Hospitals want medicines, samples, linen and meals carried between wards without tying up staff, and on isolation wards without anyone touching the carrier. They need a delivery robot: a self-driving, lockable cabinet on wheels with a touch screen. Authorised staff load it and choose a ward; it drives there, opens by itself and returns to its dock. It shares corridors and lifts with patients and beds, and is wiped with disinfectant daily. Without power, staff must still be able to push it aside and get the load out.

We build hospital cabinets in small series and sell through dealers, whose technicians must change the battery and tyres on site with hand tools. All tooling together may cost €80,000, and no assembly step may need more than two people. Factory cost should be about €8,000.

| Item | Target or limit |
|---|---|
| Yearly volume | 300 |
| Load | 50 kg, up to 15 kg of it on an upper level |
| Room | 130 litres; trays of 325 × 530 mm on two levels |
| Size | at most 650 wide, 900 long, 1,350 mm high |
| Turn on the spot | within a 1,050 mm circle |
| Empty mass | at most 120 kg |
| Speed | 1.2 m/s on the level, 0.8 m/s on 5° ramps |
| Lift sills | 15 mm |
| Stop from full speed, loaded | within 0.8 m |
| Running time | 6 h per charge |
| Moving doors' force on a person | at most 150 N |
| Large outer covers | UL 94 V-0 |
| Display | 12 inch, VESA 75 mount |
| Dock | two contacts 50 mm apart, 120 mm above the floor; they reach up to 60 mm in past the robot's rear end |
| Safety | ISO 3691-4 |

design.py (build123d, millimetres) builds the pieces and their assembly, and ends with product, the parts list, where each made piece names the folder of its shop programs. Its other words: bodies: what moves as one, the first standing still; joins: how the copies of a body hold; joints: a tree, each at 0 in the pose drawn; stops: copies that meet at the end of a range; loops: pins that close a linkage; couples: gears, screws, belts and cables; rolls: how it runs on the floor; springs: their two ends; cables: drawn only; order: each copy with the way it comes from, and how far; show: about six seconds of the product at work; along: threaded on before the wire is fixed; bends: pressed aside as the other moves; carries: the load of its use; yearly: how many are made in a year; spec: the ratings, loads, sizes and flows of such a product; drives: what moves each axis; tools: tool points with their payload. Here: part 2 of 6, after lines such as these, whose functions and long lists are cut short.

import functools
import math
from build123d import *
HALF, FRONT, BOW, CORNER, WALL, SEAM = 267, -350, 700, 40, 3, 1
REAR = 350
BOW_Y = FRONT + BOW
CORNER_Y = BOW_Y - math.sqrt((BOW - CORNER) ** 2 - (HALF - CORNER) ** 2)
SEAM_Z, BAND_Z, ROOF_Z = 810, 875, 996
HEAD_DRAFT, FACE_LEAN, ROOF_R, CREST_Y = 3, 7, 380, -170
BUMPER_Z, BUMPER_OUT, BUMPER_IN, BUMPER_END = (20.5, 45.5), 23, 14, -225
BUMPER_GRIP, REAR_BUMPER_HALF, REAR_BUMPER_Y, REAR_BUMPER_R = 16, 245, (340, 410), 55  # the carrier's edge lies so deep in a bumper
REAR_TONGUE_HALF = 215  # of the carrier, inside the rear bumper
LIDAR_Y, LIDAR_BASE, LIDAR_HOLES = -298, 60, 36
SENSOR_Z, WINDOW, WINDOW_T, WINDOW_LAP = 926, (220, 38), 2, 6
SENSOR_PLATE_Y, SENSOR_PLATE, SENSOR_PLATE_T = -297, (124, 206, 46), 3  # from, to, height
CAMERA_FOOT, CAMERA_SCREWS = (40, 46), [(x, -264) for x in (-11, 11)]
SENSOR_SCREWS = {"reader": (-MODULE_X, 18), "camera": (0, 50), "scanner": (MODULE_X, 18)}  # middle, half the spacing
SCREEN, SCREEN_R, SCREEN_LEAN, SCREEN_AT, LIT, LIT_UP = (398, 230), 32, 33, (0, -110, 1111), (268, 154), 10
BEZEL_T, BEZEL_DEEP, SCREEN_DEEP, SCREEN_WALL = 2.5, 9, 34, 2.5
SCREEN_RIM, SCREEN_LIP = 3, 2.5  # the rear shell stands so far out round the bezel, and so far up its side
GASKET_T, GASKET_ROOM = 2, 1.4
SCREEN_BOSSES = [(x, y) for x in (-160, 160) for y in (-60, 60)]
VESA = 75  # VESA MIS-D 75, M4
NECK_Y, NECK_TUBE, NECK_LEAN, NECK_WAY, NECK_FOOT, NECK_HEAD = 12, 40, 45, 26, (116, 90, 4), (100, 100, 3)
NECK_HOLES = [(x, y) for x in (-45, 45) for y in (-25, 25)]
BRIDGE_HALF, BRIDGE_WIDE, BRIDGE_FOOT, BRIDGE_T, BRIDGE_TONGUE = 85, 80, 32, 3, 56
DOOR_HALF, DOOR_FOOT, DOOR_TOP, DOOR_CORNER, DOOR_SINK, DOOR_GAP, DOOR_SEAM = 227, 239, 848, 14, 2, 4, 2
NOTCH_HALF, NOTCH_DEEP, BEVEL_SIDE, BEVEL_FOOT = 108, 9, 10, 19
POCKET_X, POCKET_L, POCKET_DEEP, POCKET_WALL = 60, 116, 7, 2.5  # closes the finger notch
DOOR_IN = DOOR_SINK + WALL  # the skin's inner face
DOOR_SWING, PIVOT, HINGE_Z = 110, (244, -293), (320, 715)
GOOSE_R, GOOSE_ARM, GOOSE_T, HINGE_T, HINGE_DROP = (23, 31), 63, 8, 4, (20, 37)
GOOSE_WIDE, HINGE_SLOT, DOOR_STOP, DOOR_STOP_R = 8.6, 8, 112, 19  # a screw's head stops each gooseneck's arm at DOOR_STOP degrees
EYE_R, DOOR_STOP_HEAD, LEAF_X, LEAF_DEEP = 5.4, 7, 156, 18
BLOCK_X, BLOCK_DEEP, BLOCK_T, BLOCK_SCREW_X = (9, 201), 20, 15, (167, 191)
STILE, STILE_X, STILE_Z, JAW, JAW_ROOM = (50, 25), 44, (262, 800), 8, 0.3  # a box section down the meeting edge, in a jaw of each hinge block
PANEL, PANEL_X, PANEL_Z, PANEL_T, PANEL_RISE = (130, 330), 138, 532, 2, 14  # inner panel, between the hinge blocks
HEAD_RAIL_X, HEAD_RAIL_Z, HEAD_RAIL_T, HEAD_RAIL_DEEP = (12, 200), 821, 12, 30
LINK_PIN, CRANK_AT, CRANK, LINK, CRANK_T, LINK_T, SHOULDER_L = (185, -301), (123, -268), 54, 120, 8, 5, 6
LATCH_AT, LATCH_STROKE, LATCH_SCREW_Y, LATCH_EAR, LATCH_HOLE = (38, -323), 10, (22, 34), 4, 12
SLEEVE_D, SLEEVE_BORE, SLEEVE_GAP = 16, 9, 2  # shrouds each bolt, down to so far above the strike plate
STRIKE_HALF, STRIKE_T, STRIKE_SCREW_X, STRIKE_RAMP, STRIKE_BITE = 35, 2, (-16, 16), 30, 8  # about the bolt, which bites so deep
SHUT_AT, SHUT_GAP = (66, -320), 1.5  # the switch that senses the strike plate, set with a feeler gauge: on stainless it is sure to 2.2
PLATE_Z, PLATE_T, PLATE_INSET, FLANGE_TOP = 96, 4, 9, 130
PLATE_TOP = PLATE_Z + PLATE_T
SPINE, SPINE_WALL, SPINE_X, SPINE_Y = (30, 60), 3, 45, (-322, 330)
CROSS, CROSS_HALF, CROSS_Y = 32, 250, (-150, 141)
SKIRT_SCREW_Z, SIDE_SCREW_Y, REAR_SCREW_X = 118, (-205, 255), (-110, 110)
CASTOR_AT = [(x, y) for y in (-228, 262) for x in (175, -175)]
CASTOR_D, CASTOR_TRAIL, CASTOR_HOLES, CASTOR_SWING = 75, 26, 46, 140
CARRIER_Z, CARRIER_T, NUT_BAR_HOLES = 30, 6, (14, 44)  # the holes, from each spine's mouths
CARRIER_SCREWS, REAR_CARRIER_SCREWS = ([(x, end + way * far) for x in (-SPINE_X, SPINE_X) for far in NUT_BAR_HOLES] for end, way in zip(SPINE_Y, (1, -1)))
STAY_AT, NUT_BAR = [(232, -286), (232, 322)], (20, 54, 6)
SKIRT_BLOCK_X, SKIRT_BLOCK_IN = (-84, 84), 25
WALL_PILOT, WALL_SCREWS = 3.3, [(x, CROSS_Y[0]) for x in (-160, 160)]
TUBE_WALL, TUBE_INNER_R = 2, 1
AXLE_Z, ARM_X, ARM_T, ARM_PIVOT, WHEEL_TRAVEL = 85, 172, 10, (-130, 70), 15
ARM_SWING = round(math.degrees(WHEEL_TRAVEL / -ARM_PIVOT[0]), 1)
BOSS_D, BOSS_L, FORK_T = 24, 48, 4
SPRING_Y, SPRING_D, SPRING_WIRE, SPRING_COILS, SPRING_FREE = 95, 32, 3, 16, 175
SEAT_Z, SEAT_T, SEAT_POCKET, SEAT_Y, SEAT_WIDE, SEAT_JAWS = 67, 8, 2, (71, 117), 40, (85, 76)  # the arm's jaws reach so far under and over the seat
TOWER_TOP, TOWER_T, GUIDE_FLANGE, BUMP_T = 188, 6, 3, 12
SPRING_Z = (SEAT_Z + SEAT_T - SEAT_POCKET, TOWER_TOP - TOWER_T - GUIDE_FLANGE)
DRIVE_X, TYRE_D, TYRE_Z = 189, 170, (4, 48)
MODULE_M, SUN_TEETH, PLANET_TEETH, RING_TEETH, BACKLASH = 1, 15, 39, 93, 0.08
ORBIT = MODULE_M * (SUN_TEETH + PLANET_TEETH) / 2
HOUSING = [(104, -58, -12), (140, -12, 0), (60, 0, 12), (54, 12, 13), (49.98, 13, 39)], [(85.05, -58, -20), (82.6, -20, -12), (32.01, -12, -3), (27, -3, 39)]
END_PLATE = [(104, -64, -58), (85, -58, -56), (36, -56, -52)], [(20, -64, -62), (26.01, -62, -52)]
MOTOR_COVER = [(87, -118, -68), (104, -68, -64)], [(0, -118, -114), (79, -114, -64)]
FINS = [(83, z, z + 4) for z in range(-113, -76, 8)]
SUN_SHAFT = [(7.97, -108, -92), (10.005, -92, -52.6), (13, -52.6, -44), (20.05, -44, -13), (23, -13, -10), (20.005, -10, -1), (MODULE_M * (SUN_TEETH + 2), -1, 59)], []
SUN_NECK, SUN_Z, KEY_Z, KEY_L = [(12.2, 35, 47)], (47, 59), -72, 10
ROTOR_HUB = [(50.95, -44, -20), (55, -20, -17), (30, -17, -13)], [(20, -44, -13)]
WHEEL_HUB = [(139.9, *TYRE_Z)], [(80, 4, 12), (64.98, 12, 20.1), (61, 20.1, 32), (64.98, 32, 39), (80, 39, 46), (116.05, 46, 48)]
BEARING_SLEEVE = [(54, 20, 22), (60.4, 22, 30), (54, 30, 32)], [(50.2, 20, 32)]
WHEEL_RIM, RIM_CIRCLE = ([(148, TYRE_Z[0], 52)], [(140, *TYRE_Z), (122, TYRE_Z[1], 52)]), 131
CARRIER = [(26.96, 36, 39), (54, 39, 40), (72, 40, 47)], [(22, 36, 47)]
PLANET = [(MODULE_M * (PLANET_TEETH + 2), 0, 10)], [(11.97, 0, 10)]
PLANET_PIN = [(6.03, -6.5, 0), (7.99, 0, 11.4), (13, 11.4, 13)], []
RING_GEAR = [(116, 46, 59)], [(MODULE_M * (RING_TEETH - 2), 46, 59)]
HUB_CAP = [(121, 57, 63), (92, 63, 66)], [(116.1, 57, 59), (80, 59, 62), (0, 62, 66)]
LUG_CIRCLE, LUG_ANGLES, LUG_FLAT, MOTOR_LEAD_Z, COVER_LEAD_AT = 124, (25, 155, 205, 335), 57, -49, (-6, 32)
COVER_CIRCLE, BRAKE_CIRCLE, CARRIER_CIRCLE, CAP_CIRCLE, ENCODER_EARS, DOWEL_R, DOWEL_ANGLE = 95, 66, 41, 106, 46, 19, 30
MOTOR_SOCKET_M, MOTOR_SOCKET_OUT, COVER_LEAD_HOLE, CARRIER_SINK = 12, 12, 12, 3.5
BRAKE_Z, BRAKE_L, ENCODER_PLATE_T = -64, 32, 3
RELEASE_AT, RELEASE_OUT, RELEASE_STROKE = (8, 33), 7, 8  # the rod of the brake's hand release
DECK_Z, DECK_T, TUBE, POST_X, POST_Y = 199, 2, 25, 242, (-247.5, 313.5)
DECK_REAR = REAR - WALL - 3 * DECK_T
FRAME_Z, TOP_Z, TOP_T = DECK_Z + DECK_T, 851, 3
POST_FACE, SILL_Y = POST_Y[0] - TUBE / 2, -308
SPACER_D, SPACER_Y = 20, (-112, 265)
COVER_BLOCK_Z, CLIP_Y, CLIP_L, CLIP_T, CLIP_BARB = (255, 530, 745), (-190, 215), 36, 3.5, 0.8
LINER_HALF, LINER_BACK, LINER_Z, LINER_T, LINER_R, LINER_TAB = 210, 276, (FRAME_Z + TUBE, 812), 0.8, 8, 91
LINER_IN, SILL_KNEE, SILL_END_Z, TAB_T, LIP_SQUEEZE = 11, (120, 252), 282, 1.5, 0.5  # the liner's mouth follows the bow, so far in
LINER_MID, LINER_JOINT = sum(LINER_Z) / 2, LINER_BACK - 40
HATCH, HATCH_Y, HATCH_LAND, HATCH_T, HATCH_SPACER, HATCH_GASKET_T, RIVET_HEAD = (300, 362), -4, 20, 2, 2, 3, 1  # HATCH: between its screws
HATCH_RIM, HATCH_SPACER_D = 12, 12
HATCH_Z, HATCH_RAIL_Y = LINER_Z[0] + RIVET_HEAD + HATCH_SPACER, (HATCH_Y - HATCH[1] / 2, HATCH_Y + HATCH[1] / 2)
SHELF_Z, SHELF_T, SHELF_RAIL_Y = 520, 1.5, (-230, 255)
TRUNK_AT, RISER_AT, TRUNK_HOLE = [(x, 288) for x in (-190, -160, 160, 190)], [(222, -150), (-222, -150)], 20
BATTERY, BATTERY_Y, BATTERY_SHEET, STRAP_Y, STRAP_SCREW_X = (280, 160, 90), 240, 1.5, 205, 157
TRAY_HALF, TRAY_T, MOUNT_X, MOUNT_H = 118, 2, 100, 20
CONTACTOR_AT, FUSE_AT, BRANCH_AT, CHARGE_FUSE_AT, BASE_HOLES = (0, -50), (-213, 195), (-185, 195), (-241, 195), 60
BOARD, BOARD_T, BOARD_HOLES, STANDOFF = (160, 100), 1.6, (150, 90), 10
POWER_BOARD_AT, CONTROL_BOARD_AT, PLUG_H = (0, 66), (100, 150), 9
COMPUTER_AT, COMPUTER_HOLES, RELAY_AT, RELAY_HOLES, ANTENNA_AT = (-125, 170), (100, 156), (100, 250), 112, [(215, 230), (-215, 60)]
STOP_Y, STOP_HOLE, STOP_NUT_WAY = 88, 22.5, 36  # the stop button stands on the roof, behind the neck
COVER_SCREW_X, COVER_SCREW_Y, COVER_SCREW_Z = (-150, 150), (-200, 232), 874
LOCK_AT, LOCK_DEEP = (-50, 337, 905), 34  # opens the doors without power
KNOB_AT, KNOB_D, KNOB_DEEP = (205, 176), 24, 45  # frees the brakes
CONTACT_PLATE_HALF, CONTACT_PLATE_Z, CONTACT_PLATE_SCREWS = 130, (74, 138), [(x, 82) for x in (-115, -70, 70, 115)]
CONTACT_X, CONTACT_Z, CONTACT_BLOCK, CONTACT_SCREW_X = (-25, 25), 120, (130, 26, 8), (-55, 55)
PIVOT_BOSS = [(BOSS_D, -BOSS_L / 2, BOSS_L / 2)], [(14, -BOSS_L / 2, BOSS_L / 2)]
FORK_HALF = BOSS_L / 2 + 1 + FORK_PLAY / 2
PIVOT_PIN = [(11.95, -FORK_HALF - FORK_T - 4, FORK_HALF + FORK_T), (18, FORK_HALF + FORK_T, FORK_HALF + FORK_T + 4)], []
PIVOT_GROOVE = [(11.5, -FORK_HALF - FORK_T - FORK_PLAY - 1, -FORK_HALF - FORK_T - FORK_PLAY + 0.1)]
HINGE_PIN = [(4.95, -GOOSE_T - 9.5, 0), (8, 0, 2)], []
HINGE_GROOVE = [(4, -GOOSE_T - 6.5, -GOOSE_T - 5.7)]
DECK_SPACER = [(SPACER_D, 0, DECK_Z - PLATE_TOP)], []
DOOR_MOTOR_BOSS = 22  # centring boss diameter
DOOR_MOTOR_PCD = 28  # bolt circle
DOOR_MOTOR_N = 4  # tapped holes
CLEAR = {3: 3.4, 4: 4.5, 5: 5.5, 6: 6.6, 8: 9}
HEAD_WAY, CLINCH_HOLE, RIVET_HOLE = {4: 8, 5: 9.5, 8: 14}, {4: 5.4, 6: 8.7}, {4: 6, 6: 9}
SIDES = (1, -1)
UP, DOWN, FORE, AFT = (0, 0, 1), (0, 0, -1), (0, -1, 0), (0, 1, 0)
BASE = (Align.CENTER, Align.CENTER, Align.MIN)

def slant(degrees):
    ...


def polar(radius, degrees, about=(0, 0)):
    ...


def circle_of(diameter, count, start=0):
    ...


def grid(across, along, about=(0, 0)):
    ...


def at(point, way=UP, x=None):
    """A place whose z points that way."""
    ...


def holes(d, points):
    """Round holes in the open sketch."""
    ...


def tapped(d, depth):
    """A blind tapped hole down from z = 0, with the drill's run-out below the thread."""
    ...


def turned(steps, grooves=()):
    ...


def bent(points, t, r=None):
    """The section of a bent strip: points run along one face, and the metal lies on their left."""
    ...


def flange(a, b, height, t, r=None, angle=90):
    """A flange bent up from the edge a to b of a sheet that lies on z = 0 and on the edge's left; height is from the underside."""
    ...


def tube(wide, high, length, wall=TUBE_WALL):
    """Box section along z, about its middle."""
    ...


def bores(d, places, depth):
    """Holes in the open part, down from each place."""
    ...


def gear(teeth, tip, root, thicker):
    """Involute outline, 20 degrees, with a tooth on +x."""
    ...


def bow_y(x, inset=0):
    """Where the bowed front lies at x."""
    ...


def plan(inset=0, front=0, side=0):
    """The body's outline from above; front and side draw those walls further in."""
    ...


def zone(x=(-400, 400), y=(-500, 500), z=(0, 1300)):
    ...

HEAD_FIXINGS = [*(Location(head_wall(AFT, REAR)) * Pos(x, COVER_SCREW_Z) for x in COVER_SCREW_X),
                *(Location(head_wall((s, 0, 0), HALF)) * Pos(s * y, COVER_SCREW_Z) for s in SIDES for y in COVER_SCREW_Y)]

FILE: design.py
def make_camera_bracket():
    """Stands on the top plate between the latches, so that the camera keeps its aim; the camera lies on y = 0."""
    high, (wide, deep), half = SENSOR_Z - TOP_Z - TOP_T, CAMERA_FOOT, SENSOR_SCREWS["camera"][1]
    with BuildPart() as bracket:
        with BuildSketch(Plane.YZ):
            add(bent([(0, high + 14), (0, 0), (deep, 0)], SENSOR_PLATE_T))
        extrude(amount=half + 8, both=True)
        with BuildSketch(Plane.XZ):
            Rectangle(wide, 2 * high)
            with Locations((0, high)):
                RectangleRounded(2 * half + 16, 28, 5)
            holes(CLEAR[3], [(s * half, high) for s in SIDES])
            holes(12, [(0, high)])
        extrude(amount=-deep, mode=Mode.INTERSECT)
        bores(CLEAR[4], [at((x, y - SENSOR_PLATE_Y, SENSOR_PLATE_T)) for x, y in CAMERA_SCREWS], SENSOR_PLATE_T)
    return bracket.part


def make_screen_bezel():
    """Its face lies on z = 0."""
    with BuildPart() as bezel:
        with BuildSketch(Plane.XY.offset(-BEZEL_DEEP)):
            RectangleRounded(*SCREEN, SCREEN_R)
        extrude(amount=BEZEL_DEEP, taper=3)
        fillet(bezel.edges().group_by(Axis.Z)[-1], 3.5)
        with BuildSketch(Plane.XY.offset(-BEZEL_DEEP)):
            RectangleRounded(SCREEN[0] - 2 * BEZEL_T, SCREEN[1] - 2 * BEZEL_T, SCREEN_R - BEZEL_T)
        extrude(amount=BEZEL_DEEP - BEZEL_T, taper=3, mode=Mode.SUBTRACT)
        with BuildSketch(Plane.XY.offset(-BEZEL_T)):
            with Locations((0, LIT_UP)):
                RectangleRounded(*LIT, 2)
        extrude(amount=BEZEL_T, taper=-15, mode=Mode.SUBTRACT)
        with BuildSketch(Plane.XY.offset(SCREEN_WALL - SCREEN_DEEP)):
            with Locations(*SCREEN_BOSSES):
                Circle(4.2)
                Circle(1.7, mode=Mode.SUBTRACT)
        extrude(amount=SCREEN_DEEP - SCREEN_WALL - BEZEL_T, taper=-0.5)
    return bezel.part


def screen_back(inset=0, past=0):
    """The form of the screen's rear shell, which goes on past the bezel's foot."""
    wider = SCREEN_RIM + past * slant(25) - inset / math.cos(math.radians(25))
    with BuildPart() as form:
        with BuildSketch(Plane.XY.offset(past - BEZEL_DEEP)):
            RectangleRounded(SCREEN[0] + 2 * wider, SCREEN[1] + 2 * wider, SCREEN_R + wider)
        extrude(amount=SCREEN_DEEP - BEZEL_DEEP - inset + past, dir=DOWN, taper=25)
        fillet(form.edges().group_by(Axis.Z)[0], 16 - inset)
    return form.part


SCREEN_SHELL_HOLES = {CLEAR[4]: SCREEN_BOSSES + grid(VESA, VESA), NECK_WAY: [(0, 0)]}


def make_screen_shell():
    with BuildPart() as shell:
        add(screen_back(0, SCREEN_LIP) - screen_back(SCREEN_WALL, SCREEN_LIP + 1))
        for d, points in SCREEN_SHELL_HOLES.items():
            bores(d, [at((x, y, -SCREEN_DEEP), DOWN) for x, y in points], 2 * SCREEN_WALL)
    return shell.part


def make_screen_gasket():
    with BuildPart() as gasket:
        with BuildSketch():
            RectangleRounded(LIT[0] + 18, LIT[1] + 18, 4)
            RectangleRounded(LIT[0] + 2, LIT[1] + 2, 2, mode=Mode.SUBTRACT)
        extrude(amount=-GASKET_T)
    return gasket.part


SCREEN_PLACE = Location(SCREEN_AT, (90 - SCREEN_LEAN, 0, 0))
NECK_TOP = (SCREEN_PLACE * Location((0, 0, -SCREEN_DEEP - NECK_HEAD[2]))).position
NECK_BASE = Vector(0, NECK_Y, ROOF_Z + NECK_FOOT[2])
NECK_WAY_UP = Vector(0, -math.sin(math.radians(NECK_LEAN)), math.cos(math.radians(NECK_LEAN)))
NECK_PLACE = at(NECK_BASE, tuple(NECK_WAY_UP))
NECK_MITRES = (-NECK_LEAN, NECK_LEAN + SCREEN_LEAN - 90)
NECK_LENGTH = (NECK_TOP - NECK_BASE).dot(Plane(SCREEN_PLACE).z_dir) / NECK_WAY_UP.dot(Plane(SCREEN_PLACE).z_dir)


def make_neck_tube():
    with BuildPart() as neck:
        add(tube(NECK_TUBE, NECK_TUBE, 4 * NECK_LENGTH))
        split(bisect_by=Plane(NECK_PLACE.inverse() * Location(NECK_BASE)), keep=Keep.TOP)
        split(bisect_by=Plane(NECK_PLACE.inverse() * Location(NECK_TOP) * Location((0, 0, 0), (90 - SCREEN_LEAN, 0, 0))), keep=Keep.BOTTOM)
    return neck.part


def neck_plate(size, d, points):
    with BuildPart() as plate:
        with BuildSketch():
            RectangleRounded(*size[:2], 12)
            holes(d, points)
            holes(NECK_WAY, [(0, 0)])
        extrude(amount=size[2])
    return plate.part


def make_neck_foot():
    return neck_plate(NECK_FOOT, CLEAR[6], NECK_HOLES)


def make_neck_head():
    return neck_plate(NECK_HEAD, CLEAR[4], grid(VESA, VESA))


BRIDGE_SCREWS = grid(2 * BRIDGE_HALF + BRIDGE_FOOT + 6, 50)


def make_neck_bridge():
    """Stands on the top plate and carries the roof and the neck; its tongue backs the roof round the stop button."""
    high, toe = ROOF_Z - WALL - TOP_Z - TOP_T, BRIDGE_HALF + BRIDGE_FOOT
    with BuildPart() as bridge:
        with BuildSketch(Plane.XZ):
            add(bent([(-toe, 0), (-BRIDGE_HALF, 0), (-BRIDGE_HALF, high - BRIDGE_T), (BRIDGE_HALF, high - BRIDGE_T), (BRIDGE_HALF, 0), (toe, 0)], BRIDGE_T))
        extrude(amount=BRIDGE_WIDE / 2, both=True)
        with BuildSketch(Plane.XY.offset(high)):
            with Locations((0, (STOP_Y - NECK_Y) / 2)):
                SlotCenterToCenter(STOP_Y - NECK_Y, BRIDGE_TONGUE, rotation=90)
            holes(STOP_NUT_WAY, [(0, STOP_Y - NECK_Y)])
        extrude(amount=-BRIDGE_T)
        bores(CLINCH_HOLE[6], [at((*p, high)) for p in NECK_HOLES], BRIDGE_T)
        bores(TRUNK_HOLE, [at((0, 0, high))], BRIDGE_T)
        bores(CLEAR[6], [at((*p, BRIDGE_T)) for p in BRIDGE_SCREWS], BRIDGE_T)
    return bridge.part


# ---------------------------------------------------------------- door gear; drawn for the right door, about the hinge's axis
def from_pivot(x, inset):
    return x - PIVOT[0], bow_y(x, inset) - PIVOT[1]


def along_skin(x0, x1, gap, deep):
    """A strip that follows the inside of the door's skin."""
    with BuildSketch() as strip:
        with BuildLine():
            near, far = (ThreePointArc(*[from_pivot(x, DOOR_IN + inset) for x in (x0, (x0 + x1) / 2, x1)]) for inset in (gap, deep))
            Line(near @ 0, far @ 0)
            Line(near @ 1, far @ 1)
        make_face()
    return strip.sketch


BLOCK_SCREWS = [from_pivot(x, DOOR_IN + LEAF_DEEP / 2) for x in BLOCK_SCREW_X]
DOOR_STOP_AT = polar(DOOR_STOP_R, GOOSE_ARM + DOOR_STOP + math.degrees(math.asin((GOOSE_WIDE + DOOR_STOP_HEAD) / 2 / DOOR_STOP_R)))
STILE_IN = BOW - math.sqrt((BOW - DOOR_IN) ** 2 - (STILE[0] / 2 - TUBE_WALL) ** 2) + STILE[1] / 2  # its corners lie on the skin
STILE_PLACE = Location((*from_pivot(STILE_X, STILE_IN), 0), (0, 0, math.degrees(math.asin(STILE_X / (BOW - STILE_IN)))))
STRIKE_PLACE = Location((*LATCH_AT, HEAD_RAIL_Z + HEAD_RAIL_T), (0, 0, math.degrees(math.atan2(LATCH_AT[0], BOW_Y - LATCH_AT[1]))))
STRIKE_SCREWS = [tuple((STRIKE_PLACE * Pos(x, -1, 0)).position)[:2] for x in STRIKE_SCREW_X]


def make_hinge_leaf():
    """A gooseneck: it carries the door out round the surround's edge."""
    inner, outer = GOOSE_R
    with BuildPart() as leaf:
        with BuildSketch() as outline:
            Circle(outer)
            Circle(inner, mode=Mode.SUBTRACT)
            Polygon((0, 0), polar(60, GOOSE_ARM), polar(60, 140), polar(60, 205), align=None, mode=Mode.INTERSECT)
            with Locations(polar((outer - 4.5) / 2, GOOSE_ARM)):
                SlotCenterToCenter(outer - 4.5, GOOSE_WIDE, rotation=GOOSE_ARM)
            Circle(EYE_R)
            add(along_skin(LEAF_X, PIVOT[0] - inner - 5, 1, LEAF_DEEP - 1))
            holes(5, [(0, 0)])
            holes(CLEAR[5], BLOCK_SCREWS)
        extrude(amount=GOOSE_T / 2, both=True)
    return leaf.part


def make_hinge_block():
    """Runs from the hinge across the leaf and grips the stile, so that the skin carries no moment."""
    with BuildPart() as block:
        with BuildSketch() as outline:
            add(along_skin(*BLOCK_X, 0, BLOCK_DEEP))
            add(along_skin(BLOCK_X[0], STILE_X + STILE[0], BLOCK_DEEP / 2, STILE[1] + JAW))
            with Locations(STILE_PLACE * Pos(0, STILE[1] / 2)):
                Rectangle(STILE[0] + 2 * JAW_ROOM, 2 * STILE[1], align=(Align.CENTER, Align.MAX), mode=Mode.SUBTRACT)
            fillet(outline.vertices(), 2)
            holes(5, BLOCK_SCREWS)
        extrude(amount=BLOCK_T / 2, both=True)
    return block.part


def make_door_stile():
    """Its closed section keeps the leaf from twisting, so the bolt at the top holds the foot shut too."""
    return tube(*STILE, STILE_Z[1] - STILE_Z[0])


def hinge_bracket(side):
    """Its top face is z = 0; it is screwed to the post's front, where its slots set the doors' seam."""
    post, face, ear = POST_X - PIVOT[0], POST_FACE - PIVOT[1], DOOR_STOP_HEAD / 2 + 0.5
    inner, outer = post - TUBE / 2, post + TUBE / 2
    with BuildPart() as bracket:
        with BuildSketch(Plane.YZ):
            add(bent([(face, -HINGE_DROP[1] - 9), (face, 0), (-12, 0)], HINGE_T))
        extrude(amount=TUBE, both=True)
        with BuildSketch():
            Circle(EYE_R)
            with Locations(DOOR_STOP_AT):
                Circle(ear)
            Polygon(polar(ear, 340, DOOR_STOP_AT), polar(EYE_R, 280), (EYE_R, 0), (outer, face - 18), (outer, face + 1), (inner, face + 1), (inner, face - 18), polar(ear, 160, DOOR_STOP_AT), align=None)
            holes(7, [(0, 0)])
            holes(4, [DOOR_STOP_AT])
        extrude(amount=-60, mode=Mode.INTERSECT)
        with BuildSketch(Plane.XZ.offset(-face)):
            with Locations(*[(post, -drop) for drop in HINGE_DROP]):
                SlotOverall(HINGE_SLOT, CLEAR[5])
        extrude(amount=HINGE_T, mode=Mode.SUBTRACT)
        if side < 0:
            mirror(about=Plane.YZ, mode=Mode.REPLACE)
    return bracket.part


def make_hinge_bracket_right():
    return hinge_bracket(1)


def make_hinge_bracket_left():
    return hinge_bracket(-1)


def make_hinge_pin():
    return turned(HINGE_PIN, HINGE_GROOVE)


def make_head_rail():
    with BuildPart() as rail:
        with BuildSketch() as outline:
            add(along_skin(*HEAD_RAIL_X, 0, HEAD_RAIL_DEEP))
            fillet(outline.vertices(), 3)
            holes(4, [(x - PIVOT[0], y - PIVOT[1]) for x, y in (LINK_PIN, *STRIKE_SCREWS)])
            holes(LATCH_HOLE, [(LATCH_AT[0] - PIVOT[0], LATCH_AT[1] - PIVOT[1])])
        extrude(amount=HEAD_RAIL_T / 2, both=True)
    return rail.part


def make_strike_plate():
    """About the bolt, for either door. Its ramp lifts the bolt as the door shuts, and its slots set how tightly the door is locked."""
    knee = 12
    with BuildPart() as strike:
        with BuildSketch():
            with Locations((0, knee)):
                RectangleRounded(2 * STRIKE_HALF, 21, 3, align=(Align.CENTER, Align.MAX))
            SlotOverall(12, 9, mode=Mode.SUBTRACT)
            with Locations(*[(x, -1) for x in STRIKE_SCREW_X]):
                SlotOverall(7.5, CLEAR[4], rotation=90, mode=Mode.SUBTRACT)
        extrude(amount=STRIKE_T)
        add(flange((13, knee), (-13, knee), STRIKE_BITE + 3, STRIKE_T, angle=STRIKE_RAMP).mirror(Plane.XY.offset(STRIKE_T / 2)))
    return strike.part


def make_finger_pocket():
    """Closes the finger notch below and behind; it stands on the head rail, and its origin lies on the skin."""
    radius, high = BOW - DOOR_IN, DOOR_TOP - HEAD_RAIL_Z - HEAD_RAIL_T
    with BuildPart() as pocket:
        for near, top in ((0, high - NOTCH_DEEP), (POCKET_DEEP, high)):
            with BuildSketch():
                with Locations((0, radius)):
                    Circle(radius - near)
                    Circle(radius - POCKET_DEEP - POCKET_WALL, mode=Mode.SUBTRACT)
                Rectangle(POCKET_L, POCKET_L, mode=Mode.INTERSECT)
            extrude(amount=top)
    return pocket.part


STRIKE_TOP = HEAD_RAIL_Z + HEAD_RAIL_T + STRIKE_T
SLEEVE_Z = (STRIKE_TOP + SLEEVE_GAP - TOP_Z, TOP_T - 0.5)
BOLT_SLEEVE = [(SLEEVE_D, SLEEVE_Z[0], 0), (LATCH_HOLE - 0.2, 0, SLEEVE_Z[1])], [(SLEEVE_BORE, *SLEEVE_Z)]


def make_bolt_sleeve():
    """Welded under the top plate; no tool gets a hold on the bolt inside it."""
    return turned(BOLT_SLEEVE)


def panel_form(inset=0, margin=0):
    """What lies between the door's skin and the inner panel's face; z points into the cabinet."""
    radius = BOW - DOOR_IN
    with BuildPart() as form:
        with BuildSketch(Plane.XY.offset(-4)):
            RectangleRounded(PANEL[0] - 26 + 2.4 * inset, PANEL[1] - 26 + 2.4 * inset, 34 + 1.2 * inset)
        extrude(amount=PANEL_RISE + 4 + inset, taper=35)
        fillet(form.edges().group_by(Axis.Z)[-1], 5 + inset)
        with BuildSketch(Plane.XZ):
            with Locations((0, 6)):
                Rectangle(PANEL[0] + 2 * margin, 32)
            with Locations((0, radius)):
                Circle(radius - inset, mode=Mode.SUBTRACT)
        extrude(amount=PANEL[1] / 2 + margin, both=True)
    return form.part


def make_door_panel():
    with BuildPart() as panel:
        add(panel_form(PANEL_T) - panel_form(0, 2))
    return panel.part


def crank_pin():
    """Where the link meets the crank while the door is shut."""
    span = math.dist(CRANK_AT, LINK_PIN)
    toward = math.degrees(math.atan2(LINK_PIN[1] - CRANK_AT[1], LINK_PIN[0] - CRANK_AT[0]))
    return polar(CRANK, toward - math.degrees(math.acos((span ** 2 + CRANK ** 2 - LINK ** 2) / (2 * span * CRANK))), CRANK_AT)


def make_door_crank():
    with BuildPart() as crank:
        with BuildSketch():
            with Locations((CRANK / 2, 0)):
                SlotCenterToCenter(CRANK, 20)
            holes(8.03, [(0, 0)])
            holes(4, [(CRANK, 0)])
        extrude(amount=CRANK_T)
        bores(4, [at((-10, 0, CRANK_T / 2), (-1, 0, 0))], 10)  # its set screw bears on the shaft's flat
    return crank.part


def make_door_link():
    with BuildPart() as link:
        with BuildSketch():
            with Locations((LINK / 2, 0)):
                SlotCenterToCenter(LINK, 15)
            holes(5.1, [(0, 0), (LINK, 0)])
        extrude(amount=LINK_T)
    return link.part


# ---------------------------------------------------------------- chassis
def sided(points):
    return [(s * x, y) for s in SIDES for x, y in points]


CASTOR_BOLTS = [p for about in CASTOR_AT for p in grid(CASTOR_HOLES, CASTOR_HOLES, about)]
SPACER_AT = sided([(POST_X, y) for y in SPACER_Y])
BASE_SCREWS = [(x, y + s * BASE_HOLES / 2) for x, y in (CONTACTOR_AT, FUSE_AT, BRANCH_AT, CHARGE_FUSE_AT) for s in SIDES]
LIDAR_SCREWS = grid(LIDAR_HOLES, LIDAR_HOLES, (0, LIDAR_Y))


def make_chassis_plate():
    side, rear, high = HALF - WALL - 2 * PLATE_T, REAR - WALL - 3 * PLATE_T, FLANGE_TOP - PLATE_Z
    with BuildPart() as plate:
        with BuildSketch():
            add(plan(PLATE_INSET, side=HALF - PLATE_INSET - side))
            with Locations((0, rear)):
                Rectangle(2 * HALF, 50, align=(Align.CENTER, Align.MIN), mode=Mode.SUBTRACT)
            for s in SIDES:
                with Locations((s * (SPINE_X + 21 + 150), 0)):
                    RectangleRounded(300, 120, 10, mode=Mode.SUBTRACT)  # the motor
                with Locations((s * (ARM_X - 24 + 150), 13)):
                    RectangleRounded(300, 210, 10, mode=Mode.SUBTRACT)  # wheel, arm and spring
            holes(CLEAR[6], CASTOR_BOLTS + sided(STAY_AT))
            holes(CLEAR[8], SPACER_AT)
            holes(CLEAR[4], LIDAR_SCREWS)
            holes(4, BASE_SCREWS + sided([(STRAP_SCREW_X, STRAP_Y)]))
        extrude(amount=PLATE_T)
        for s in SIDES:
            for y in SIDE_SCREW_Y:
                add(flange((s * side, y - 40 * s), (s * side, y + 40 * s), high, PLATE_T))
        add(flange((CONTACT_PLATE_HALF, rear), (-CONTACT_PLATE_HALF, rear), PLATE_TOP - CONTACT_PLATE_Z[0], PLATE_T).mirror(Plane.XY.offset(PLATE_T / 2)))  # down, out of the battery's way
        bores(4, [at((s * (HALF - WALL), y, SKIRT_SCREW_Z - PLATE_Z), (s, 0, 0)) for s in SIDES for y in SIDE_SCREW_Y], PLATE_T)
        bores(4, [at((x, REAR - WALL - PLATE_T, z - PLATE_Z), AFT) for x, z in CONTACT_PLATE_SCREWS], PLATE_T)
    return plate.part


def make_contact_plate():
    """Shuts the battery in, and carries the dock's contacts and the rear skirt; its y is the height above the floor."""
    with BuildPart() as plate:
        with BuildSketch():
            with Locations((0, sum(CONTACT_PLATE_Z) / 2)):
                RectangleRounded(2 * CONTACT_PLATE_HALF, CONTACT_PLATE_Z[1] - CONTACT_PLATE_Z[0], 5)
            holes(CLEAR[4], CONTACT_PLATE_SCREWS)
            holes(4, [(x, SKIRT_SCREW_Z) for x in REAR_SCREW_X] + [(x, CONTACT_Z) for x in CONTACT_SCREW_X])
            holes(14, [(x, CONTACT_Z) for x in CONTACT_X])
        extrude(amount=PLATE_T)
    return plate.part


def make_spine_tube():
    """Its z runs to the front, its y up."""
    middle = sum(SPINE_Y) / 2
    with BuildPart() as spine:
        add(tube(*SPINE, SPINE_Y[1] - SPINE_Y[0], SPINE_WALL))
        bores(CLEAR[5], [at((0, -SPINE[1] / 2, middle - y), FORE) for _, y in CARRIER_SCREWS[:2] + REAR_CARRIER_SCREWS[:2]], SPINE_WALL)
    return spine.part


def make_nut_bar():
    """Welded into a spine's mouth, for a bumper's screws."""
    with BuildPart() as bar:
        with BuildSketch():
            RectangleRounded(*NUT_BAR[:2], 2, align=(Align.CENTER, Align.MIN))
            holes(5, [(0, far) for far in NUT_BAR_HOLES])
        extrude(amount=NUT_BAR[2])
    return bar.part


def make_cross_tube():
    with BuildPart() as cross:
        add(tube(CROSS, CROSS, 2 * CROSS_HALF))
        bores(RIVET_HOLE[6], [at((0, CROSS / 2, s * MOUNT_X), AFT) for s in SIDES], TUBE_WALL)
        bores(WALL_PILOT, [at((0, CROSS / 2, x), AFT) for x, _ in WALL_SCREWS], TUBE_WALL)
    return cross.part


def make_pivot_fork():
    """About the arm's pivot: z along the pin, y up."""
    top, out = PLATE_Z - ARM_PIVOT[1], FORK_HALF + FORK_T
    with BuildPart() as fork:
        with BuildSketch(Plane.YZ):
            add(bent([(-16, -out), (top, -out), (top, out), (-16, out)], FORK_T))
        extrude(amount=18, both=True)
        fillet(fork.edges().filter_by(Axis.Z).group_by(Axis.Y)[0], 8)
        bores(12, [at((0, 0, out))], 2 * out)
    return fork.part


def make_spring_tower():
    back = CROSS_Y[1] - CROSS / 2 - SPRING_Y
    with BuildPart() as tower:
        with BuildSketch(Plane.YZ):
            add(bent([(back, PLATE_TOP - TOWER_TOP), (back, 0), (-20, 0)], TOWER_T))
        extrude(amount=24, both=True)
        bores(CLEAR[8], [at((0, 0, 0))], TOWER_T)
    return tower.part


def make_bumper_carrier():
    with BuildPart() as carrier:
        with BuildSketch() as outline:
            add(plan(-2))
            with Locations((0, BUMPER_END - 3)):
                Rectangle(800, 800, align=(Align.CENTER, Align.MIN), mode=Mode.SUBTRACT)
            holes(CASTOR_SWING + 6, CASTOR_AT[:2])
            with Locations((0, CARRIER_SCREWS[1][1] + 14)):
                Rectangle(2 * CASTOR_AT[0][0], 100, align=(Align.CENTER, Align.MIN), mode=Mode.SUBTRACT)
            fillet(outline.vertices().filter_by(lambda v: v.Y > CARRIER_SCREWS[1][1] and abs(v.X) < HALF - CORNER), 6)
            holes(CLEAR[5], CARRIER_SCREWS)
            holes(CLEAR[6], sided(STAY_AT[:1]))
            holes(HEAD_WAY[4], LIDAR_SCREWS)  # a key reaches the lidar's screws
            holes(CLEAR[4], [(x, bow_y(x, SKIRT_BLOCK_IN)) for x in SKIRT_BLOCK_X])
        extrude(amount=CARRIER_T)
    return carrier.part


def make_rear_carrier():
    half, front, shoulder, edge = REAR_BUMPER_HALF - 3, REAR_CARRIER_SCREWS[1][1] - 14, REAR_BUMPER_Y[0] - 2, REAR_BUMPER_Y[0] + BUMPER_GRIP
    with BuildPart() as carrier:
        with BuildSketch() as outline:
            with Locations((0, shoulder)):
                Rectangle(2 * half, shoulder - STAY_AT[1][1] + 20, align=(Align.CENTER, Align.MAX))
            with Locations((0, edge)):
                Rectangle(2 * REAR_TONGUE_HALF, 2 * BUMPER_GRIP, align=(Align.CENTER, Align.MAX))
                Rectangle(2 * CASTOR_AT[0][0], edge - front, align=(Align.CENTER, Align.MAX))
            holes(CASTOR_SWING + 6, CASTOR_AT[2:])
            fillet(outline.vertices().filter_by(lambda v: v.Y < edge - 1), 2)
            holes(CLEAR[5], REAR_CARRIER_SCREWS)
            holes(CLEAR[6], sided(STAY_AT[1:]))
        extrude(amount=CARRIER_T)
    return carrier.part


def make_deck_spacer():
    with BuildPart() as spacer:
        add(turned(DECK_SPACER))
        with Locations(at((0, 0, 0), DOWN), at((0, 0, DECK_Z - PLATE_TOP))):
            add(tapped(8, 20), mode=Mode.SUBTRACT)
    return spacer.part


# ---------------------------------------------------------------- suspension
ARM_EYE = (ARM_PIVOT[0], ARM_PIVOT[1] - AXLE_Z)
LUGS = [polar(LUG_CIRCLE / 2, a) for a in LUG_ANGLES]
HOUSING_R, ARM_BORE = HOUSING[0][0][0] / 2, HOUSING[0][0][0] + 0.6


def make_swing_arm():
    """About the axle: x to the rear, y up."""
    (under, over), floor, notch = SEAT_JAWS, SEAT_Z - AXLE_Z, HOUSING_R + MOTOR_SOCKET_OUT + 1.5
    with BuildPart() as arm:
        with BuildSketch() as outline:
            Circle(72)
            Rectangle(200, 120, mode=Mode.INTERSECT)
            with Locations((ARM_EYE[0] / 2, ARM_EYE[1])):
                SlotCenterToCenter(-ARM_EYE[0], 36)
            fillet(outline.vertices().filter_by(lambda v: -80 < v.X < -50), 25)
            Polygon((40, -58), (under, -36), (under, floor), (over, floor), (over, 4), (60, 30), (40, 30), align=None)
            with Locations((SEAT_Y[0], floor)):
                Rectangle(40, SEAT_T + 0.3, align=Align.MIN, mode=Mode.SUBTRACT)
            Polygon((-39, 60), (0, 40), (39, 60), (14, notch + 11), (-14, notch + 11), align=None)
            with Locations((0, notch)):
                RectangleRounded(19, 30, 3, align=(Align.CENTER, Align.MAX), mode=Mode.SUBTRACT)  # the motor's socket passes
            holes(ARM_BORE, [(0, 0)])
            holes(BOSS_D + 0.2, [ARM_EYE])
            holes(CLEAR[8], LUGS)
        extrude(amount=ARM_T / 2, both=True)
    return arm.part


def make_pivot_boss():
    return turned(PIVOT_BOSS)


def make_pivot_pin():
    return turned(PIVOT_PIN, PIVOT_GROOVE)


def make_spring_seat():
    """About the spring's axis, top face on z = 0."""
    with BuildPart() as seat:
        with BuildSketch():
            with Locations((0, sum(SEAT_Y) / 2 - SPRING_Y)):
                RectangleRounded(SEAT_WIDE, SEAT_Y[1] - SEAT_Y[0], 6)
            with Locations((0, 1)):
                SlotOverall(17, 10, rotation=90, mode=Mode.SUBTRACT)
        extrude(amount=-SEAT_T)
        bores(SPRING_D + 2, [at((0, 0, 0))], SEAT_POCKET)
    return seat.part


def seat_height(y, face, degrees):
    """The height at y of a face of the seat when the arm has swung up so far."""
    return ARM_PIVOT[1] + (face - ARM_PIVOT[1]) / math.cos(math.radians(degrees)) + (y - ARM_PIVOT[0]) * slant(degrees)


BUMP_D = 20
BUMP_Z = round(seat_height(SPRING_Y + BUMP_D / 2, SPRING_Z[0], ARM_SWING), 1)
DROOP_Z = round(seat_height(SPRING_Y + 8, SEAT_Z, -ARM_SWING), 1)
GUIDE_L = TOWER_TOP - TOWER_T - BUMP_Z - BUMP_T
SPRING_GUIDE = [(22, -GUIDE_L, -GUIDE_FLANGE), (SPRING_D, -GUIDE_FLANGE, 0)], [(9, -GUIDE_L, -18), (8, -18, 0)]


def make_spring_guide():
    return turned(SPRING_GUIDE)


def make_bump_stop():
    return ring(BUMP_D, 9, BUMP_T)


def make_spring():
    return ring(SPRING_D, SPRING_D - 2 * SPRING_WIRE, SPRING_Z[1] - SPRING_Z[0])


# ---------------------------------------------------------------- geared wheel
COVER_SCREWS, BRAKE_SCREWS, CAP_SCREWS = circle_of(COVER_CIRCLE, 4, 45), circle_of(BRAKE_CIRCLE, 3, 30), circle_of(CAP_CIRCLE, 6)
PLANET_AT, CARRIER_BOLTS, DOWEL_AT = circle_of(2 * ORBIT, 3), circle_of(CARRIER_CIRCLE, 3, 60), polar(DOWEL_R, DOWEL_ANGLE)
RIM_SCREWS, RIM_FACE = circle_of(RIM_CIRCLE, 6, 30), WHEEL_RIM[0][0][2]

HOUSING_BACK, NOSE_Z, CARRIER_FACE, HUB_FACE = HOUSING[0][0][1], HOUSING[0][-1][2], CARRIER[0][-1][2], RING_GEAR[0][0][1]
FLANGE_T = -HOUSING[0][1][1]


def make_motor_housing():
    with BuildPart() as housing:
        add(turned(HOUSING))
        Box(200, 2 * LUG_FLAT, 300, mode=Mode.INTERSECT)  # leaves a lug on each side
        bores(8, [at((*p, 0)) for p in LUGS], FLANGE_T)
        with Locations(*[at((*p, HOUSING_BACK), DOWN) for p in COVER_SCREWS]):
            add(tapped(4, 12), mode=Mode.SUBTRACT)
        with Locations(*[at((*p, NOSE_Z)) for p in CARRIER_BOLTS]):
            add(tapped(4, 10), mode=Mode.SUBTRACT)
        bores(4, [at((*DOWEL_AT, NOSE_Z))], 6)
        bores(MOTOR_SOCKET_M, [at((0, HOUSING_R, MOTOR_LEAD_Z), AFT)], 12)
    return housing.part


def make_end_plate():
    """Steel, since the brake's disc rubs on it."""
    with BuildPart() as plate:
        add(turned(END_PLATE))
        bores(CLEAR[4], [at((*p, BRAKE_Z), DOWN) for p in COVER_SCREWS], 8)
        bores(4, [at((*p, BRAKE_Z), DOWN) for p in BRAKE_SCREWS], 8)
    return plate.part


def make_motor_cover():
    with BuildPart() as cover:
        add(turned(MOTOR_COVER, FINS))
        bores(CLEAR[4], [at((*p, BRAKE_Z)) for p in COVER_SCREWS], 4)
        bores(COVER_LEAD_HOLE, [at((*COVER_LEAD_AT, MOTOR_COVER[0][0][1]), DOWN)], 4)  # the leads of brake and encoder
        bores(8, [at((*RELEASE_AT, MOTOR_COVER[0][0][1]), DOWN)], 4)  # the release cable's adjuster
    return cover.part


def make_encoder_plate():
    with BuildPart() as plate:
        with BuildSketch():
            Circle(38.5)
            holes(12, [(0, 0)])
            holes(CLEAR[4], BRAKE_SCREWS)
            holes(3, circle_of(ENCODER_EARS, 2))
            with Locations((0, 38.5)):
                RectangleRounded(28, 20, 5, mode=Mode.SUBTRACT)  # the brake's leads and its release
        extrude(amount=-ENCODER_PLATE_T)
    return plate.part


def cut_teeth(teeth, z0, z1):
    """What a hob leaves of a blank."""
    pitch = MODULE_M * teeth / 2
    return Solid.extrude(Plane.XY.offset(z0) * gear(teeth, pitch + MODULE_M, pitch - 1.25 * MODULE_M, -BACKLASH).face(), (0, 0, z1 - z0))


def make_sun_shaft():
    with BuildPart() as shaft:
        add(turned(SUN_SHAFT, SUN_NECK))
        add(zone(z=(SUN_Z[0], 100)) - cut_teeth(SUN_TEETH, SUN_Z[0] - 1, SUN_Z[1] + 1), mode=Mode.SUBTRACT)
        with Locations((0, 0, SUN_SHAFT[0][0][1])):
            Cone(1.3, 0, 1.3, align=BASE, mode=Mode.SUBTRACT)  # centre hole
        with BuildSketch(Plane((0, 3.2, KEY_Z), UP, AFT)):  # keyway to DIN 6885
            SlotOverall(KEY_L, 3)
        extrude(amount=3, mode=Mode.SUBTRACT)
    return shaft.part


def make_rotor_hub():
    return turned(ROTOR_HUB)


def make_planet_carrier():
    with BuildPart() as carrier:
        add(turned(CARRIER))
        for d, points in ((6, PLANET_AT), (CLEAR[4], CARRIER_BOLTS), (4, [DOWEL_AT])):
            bores(d, [at((*p, CARRIER_FACE)) for p in points], CARRIER_FACE - NOSE_Z)
        bores(HEAD_WAY[4], [at((*p, CARRIER_FACE)) for p in CARRIER_BOLTS], CARRIER_SINK)  # the planets pass over the screws' heads
    return carrier.part


def make_planet():
    with BuildPart() as planet:
        add(turned(PLANET))
        add(cut_teeth(PLANET_TEETH, -1, 11), mode=Mode.INTERSECT)
    return planet.part


def make_planet_pin():
    return turned(PLANET_PIN)


def ring_gaps():
    pitch = MODULE_M * RING_TEETH / 2
    return gear(RING_TEETH, pitch + 1.25 * MODULE_M, pitch - MODULE_M + 0.15, BACKLASH)


def make_ring_gear():
    with BuildPart() as gear_ring:
        add(turned(RING_GEAR))
        bores(CLEAR[4], [at((*p, RING_GEAR[0][0][2])) for p in CAP_SCREWS], 20)
        extrude(Pos(0, 0, HUB_FACE) * ring_gaps(), amount=20, dir=UP, mode=Mode.SUBTRACT)
    return gear_ring.part


def make_wheel_hub():
    with BuildPart() as hub:
        add(turned(WHEEL_HUB))
        with Locations(*[at((*p, HUB_FACE)) for p in CAP_SCREWS], *[at((*p, TYRE_Z[1])) for p in RIM_SCREWS]):
            add(tapped(4, 12), mode=Mode.SUBTRACT)
    return hub.part


def make_bearing_sleeve():
    """Between the wheel bearings' inner rings; its collar centres it while the hub goes on."""
    return turned(BEARING_SLEEVE)


def make_wheel_rim():
    """Carries the tyre, and comes off over the closed gear case."""
    with BuildPart() as rim:
        add(turned(WHEEL_RIM))
        bores(CLEAR[4], [at((*p, RIM_FACE)) for p in RIM_SCREWS], RIM_FACE - TYRE_Z[1])
    return rim.part


def make_hub_cap():
    """Keeps the gears' grease in."""
    with BuildPart() as cap:
        add(turned(HUB_CAP))
        bores(CLEAR[4], [at((*p, HUB_CAP[0][0][2])) for p in CAP_SCREWS], 4)
    return cap.part


def make_tyre():
    with BuildPart() as tyre:
        add(Pos(0, 0, TYRE_Z[0] + 0.5) * ring(TYRE_D, WHEEL_RIM[0][0][0], TYRE_Z[1] - TYRE_Z[0] - 1))
        fillet(tyre.edges().filter_by(GeomType.CIRCLE).sort_by(SortBy.RADIUS)[-2:], 7)
    return tyre.part


# ---------------------------------------------------------------- deck, frame and liner
HATCH_SCREWS = [(k * HATCH[0] / 2, y) for y in HATCH_RAIL_Y for k in (-1, 0, 1)] + sided([(HATCH[0] / 2, HATCH_Y)])
HATCH_HOLES = [(x, y - HATCH_Y) for x, y in HATCH_SCREWS]


def hatch_way():
    """Through liner and deck; the electronics tray lifts out by it."""
    with BuildSketch() as way:
        with Locations((0, HATCH_Y)):
            RectangleRounded(HATCH[0] - 2 * HATCH_LAND, HATCH[1] - 2 * HATCH_LAND, 12)
    return way.sketch


def make_floor_hatch():
    with BuildPart() as hatch:
        with BuildSketch():
            RectangleRounded(HATCH[0] + 2 * HATCH_RIM, HATCH[1] + 2 * HATCH_RIM, HATCH_RIM)
            holes(CLEAR[4], HATCH_HOLES)
        extrude(amount=HATCH_T)
    return hatch.part


HATCH_GASKET = [(HATCH[0] + 2 * out, HATCH[1] + 2 * out, 12) for out in (HATCH_RIM - 0.5, 1 - HATCH_LAND)]


def make_hatch_gasket():
    """It lies round the screws too; their spacers let it be squeezed by 27%."""
    with BuildPart() as gasket:
        with BuildSketch():
            RectangleRounded(*HATCH_GASKET[0])
            RectangleRounded(*HATCH_GASKET[1], mode=Mode.SUBTRACT)
            holes(HATCH_SPACER_D + 0.5, HATCH_HOLES)
        extrude(amount=-HATCH_GASKET_T)
    return gasket.part


def make_deck():
    """Welded under the frame, it carries the sill's rail; a tab bent down at the rear carries the brakes' release knob."""
    x, z = KNOB_AT
    with BuildPart() as deck:
        with BuildSketch():
            add(plan(WALL + 0.5, side=REAR - WALL - 0.5 - DECK_REAR))
            holes(CLEAR[8], SPACER_AT)
            holes(TRUNK_HOLE, TRUNK_AT)
            add(hatch_way(), mode=Mode.SUBTRACT)
        extrude(amount=DECK_T)
        add(flange((x + 15, DECK_REAR), (x - 15, DECK_REAR), FRAME_Z - z + 13, DECK_T).mirror(Plane.XY.offset(DECK_T / 2)))
        bores(16.3, [at((x, DECK_REAR + 2 * DECK_T, z - DECK_Z), AFT)], DECK_T)
    return deck.part


POST_MID = (FRAME_Z + TOP_Z) / 2
RAIL_MID, RAIL_L, CROSS_RAIL_L = sum(POST_Y) / 2, POST_Y[1] - POST_Y[0] - TUBE, 2 * POST_X - TUBE


BRACKET_SCREW_Z, TAB_SCREW_Z = [z - drop for z in HINGE_Z for drop in HINGE_DROP], [LINER_MID + s * LINER_TAB for s in SIDES]


def make_front_post():
    """Every screw bears on the front wall from inside; its head goes in through the rear wall."""
    with BuildPart() as post:
        add(make_rear_post())
        for d, heights in ((5, BRACKET_SCREW_Z), (4, [*COVER_BLOCK_Z, *TAB_SCREW_Z])):
            bores(CLEAR[d], [at((0, -TUBE / 2, z - POST_MID), FORE) for z in heights], TUBE_WALL)
            bores(HEAD_WAY[d], [at((0, TUBE / 2, z - POST_MID), AFT) for z in heights], TUBE_WALL)
    return post.part


def make_rear_post():
    return tube(TUBE, TUBE, TOP_Z - FRAME_Z)


def make_upper_rail():
    return tube(TUBE, TUBE, RAIL_L)


def make_lower_rail():
    """Its z runs to the front, its y up."""
    with BuildPart() as rail:
        add(make_upper_rail())
        bores(CLEAR[8], [at((0, -TUBE / 2, RAIL_MID - y), FORE) for y in SPACER_Y], TUBE_WALL)
        bores(HEAD_WAY[8], [at((0, TUBE / 2, RAIL_MID - y), AFT) for y in SPACER_Y], TUBE_WALL)
    return rail.part


def make_cross_rail():
    """One drilling serves all five: rivet nuts go in its y side for the hatch, in its x side for the rear panel."""
    with BuildPart() as rail:
        add(tube(TUBE, TUBE, CROSS_RAIL_L))
        bores(RIVET_HOLE[4], [at((0, TUBE / 2, x), AFT) for x, _ in HATCH_SCREWS[:3]] + [at((TUBE / 2, 0, x), (1, 0, 0)) for x in REAR_SCREW_X], TUBE_WALL)
    return rail.part


def make_hatch_rail():
    """Under each side of the hatch; a third carries the liner's sill."""
    with BuildPart() as rail:
        add(tube(TUBE, TUBE, HATCH[1] - TUBE))
        bores(RIVET_HOLE[4], [at((0, TUBE / 2, 0), AFT)], TUBE_WALL)
    return rail.part


DOOR_MOTOR_HOLES = circle_of(DOOR_MOTOR_PCD, DOOR_MOTOR_N, 45)
DOOR_MOTOR_SCREWS = [(s * CRANK_AT[0] + x, CRANK_AT[1] + y) for s in SIDES for x, y in DOOR_MOTOR_HOLES]
LATCH_SCREWS = sided([(LATCH_AT[0], LATCH_AT[1] + y) for y in LATCH_SCREW_Y])
COMPUTER_SCREWS = grid(*COMPUTER_HOLES, COMPUTER_AT)
RELAY_SCREWS = [(RELAY_AT[0] + s * RELAY_HOLES / 2, RELAY_AT[1]) for s in SIDES]
HEAD_SCREWS = COMPUTER_SCREWS + RELAY_SCREWS + CAMERA_SCREWS
BRIDGE_NUTS = [(x, y + NECK_Y) for x, y in BRIDGE_SCREWS] + ANTENNA_AT
TAB_ROOT = REAR - WALL - (TOP_Z - SEAM_Z) * slant(HEAD_DRAFT) - 2 * TOP_T * slant(45 + HEAD_DRAFT / 2)


def make_top_plate():
    with BuildPart() as plate:
        with BuildSketch():
            add(plan(9, side=REAR - 9 - TAB_ROOT))
            holes(DOOR_MOTOR_BOSS + 0.3, sided([CRANK_AT]))
            holes(14, sided([LINK_PIN]))  # a key reaches the links' screws
            holes(LATCH_HOLE, sided([LATCH_AT]))
            holes(CLEAR[3], DOOR_MOTOR_SCREWS)
            holes(3, LATCH_SCREWS)
            holes(8, sided([SHUT_AT]))
            holes(CLINCH_HOLE[4], HEAD_SCREWS)
            holes(4.2, grid(*BOARD_HOLES, CONTROL_BOARD_AT))
            holes(CLINCH_HOLE[6], BRIDGE_NUTS)
            holes(TRUNK_HOLE, TRUNK_AT + RISER_AT)
            with Locations((0, -140)):
                RectangleRounded(300, 140, 30, mode=Mode.SUBTRACT)
        extrude(amount=TOP_T)
        add(flange((COVER_SCREW_X[1] + 25, TAB_ROOT), (COVER_SCREW_X[0] - 25, TAB_ROOT), COVER_SCREW_Z + 10 - TOP_Z, TOP_T, angle=90 + HEAD_DRAFT))
        for s in SIDES:
            for y in COVER_SCREW_Y:
                add(flange(*[(s * (HALF - REAR + TAB_ROOT), y + 25 * way) for way in (-s, s)], COVER_SCREW_Z + 10 - TOP_Z, TOP_T, angle=90 + HEAD_DRAFT))
        bores(CLINCH_HOLE[4], [Pos(0, 0, -TOP_Z) * place for place in HEAD_FIXINGS], WALL + TOP_T + 0.1)
    return plate.part


def make_lock_bracket():
    """Welded on the top plate; the lock's head lies on its rear face, y = 0."""
    high = LOCK_AT[2] - TOP_Z - TOP_T
    with BuildPart() as bracket:
        with BuildSketch(Plane.YZ):
            add(bent([(-28, 0), (0, 0), (0, high + 15)], TOP_T))
        extrude(amount=16, both=True)
        bores(16.3, [at((0, 0, high), AFT)], TOP_T)
    return bracket.part


LINER_MOUTH, HINGE_NOTCH_Y = bow_y(LINER_HALF, LINER_IN), PIVOT[1] + 1
LEAF_Z = [z + 1 + GOOSE_T / 2 for z in HINGE_Z]
SILL_TOP = [(-LINER_HALF, SILL_END_Z), (-SILL_KNEE[0], SILL_KNEE[1]), SILL_KNEE, (LINER_HALF, SILL_END_Z)]


def bow_band(near, far):
    """What lies between two depths behind the bowed front."""
    return Pos(0, BOW_Y, 0) * ring(2 * (BOW - near), 2 * (BOW - far), ROOF_Z)


def make_liner_wrap():
    """Floor, back and the start of the roof in one, with round corners that wipe clean; z = 0 is the underside."""
    high = LINER_Z[1] - LINER_Z[0]
    with BuildPart() as wrap:
        with BuildSketch(Plane.YZ):
            add(bent([(FRONT, 0), (LINER_BACK, 0), (LINER_BACK, high), (LINER_JOINT, high)], LINER_T, LINER_R))
        extrude(amount=LINER_HALF, both=True)
        with Locations((0, BOW_Y, 0)):
            Cylinder(BOW - LINER_IN, 3 * high, mode=Mode.INTERSECT)
        bores(10, [at((*p, LINER_T)) for p in HATCH_SCREWS], LINER_T)  # round the rivet nuts' heads
        extrude(hatch_way(), amount=LINER_T, dir=UP, mode=Mode.SUBTRACT)
    return wrap.part


def make_liner_roof():
    """Butt-welded to the wrap; its top face is z = 0."""
    with BuildPart() as roof:
        with BuildSketch():
            with Locations((0, LINER_JOINT)):
                Rectangle(2 * LINER_HALF, BOW, align=(Align.CENTER, Align.MAX))
            with Locations((0, BOW_Y)):
                Circle(BOW - LINER_IN, mode=Mode.INTERSECT)
        extrude(amount=-LINER_T)
    return roof.part


def make_liner_side():
    """x to the rear, y up. The shut door's hinge leaves fill its notches."""
    with BuildPart() as side:
        with BuildSketch() as outline:
            with Locations((LINER_MOUTH, 0)):
                Rectangle(LINER_BACK - LINER_MOUTH, LINER_Z[1] - LINER_Z[0], align=(Align.MIN, Align.CENTER))
            fillet(outline.vertices().group_by(Axis.X)[-1], LINER_R + LINER_T)
            with Locations(*[(HINGE_NOTCH_Y, z - LINER_MID) for z in LEAF_Z]):
                RectangleRounded(40, GOOSE_T + 3, 1, align=(Align.MAX, Align.CENTER), mode=Mode.SUBTRACT)
        extrude(amount=LINER_T)
    return side.part


def make_liner_tab():
    """Welded on the liner's side, it lies on the post's front; its origin is the screw's hole in that face."""
    root = LINER_HALF + LINER_T - POST_X
    with BuildPart() as tab:
        with BuildSketch():
            add(bent([(10, 0), (root, 0), (root, -25)], TAB_T))
        extrude(amount=25, both=True)
        bores(CLEAR[4], [at((0, 0, 0), AFT)], TAB_T)
    return tab.part


def make_liner_sill():
    """Makes a tray of the floor, and rises with the doors' foot."""
    with BuildPart() as sill:
        with BuildSketch(Plane.XZ.offset(-FRONT)):
            Polygon((-LINER_HALF, LINER_FLOOR), (LINER_HALF, LINER_FLOOR), *SILL_TOP[::-1], align=None)
        extrude(amount=FRONT - CORNER_Y - 20)
        add(bow_band(LINER_IN, LINER_IN + LINER_T), mode=Mode.INTERSECT)
    return sill.part


def make_shelf_rail():
    with BuildPart() as rail:
        with BuildSketch():
            add(bent([(0, -22), (0, 0), (-20, 0)], SHELF_T))
        extrude(amount=(SHELF_RAIL_Y[1] - SHELF_RAIL_Y[0]) / 2, both=True)
    return rail.part


def make_shelf():
    """Its front and rear edges turn down past the rails' ends."""
    half = (SHELF_RAIL_Y[1] - SHELF_RAIL_Y[0]) / 2 + 2.5
    with BuildPart() as shelf:
        with BuildSketch(Plane.YZ):
            add(bent([(-half, -18), (-half, 0), (half, 0), (half, -18)], SHELF_T))
        extrude(amount=LINER_HALF - 4, both=True)
    return shelf.part
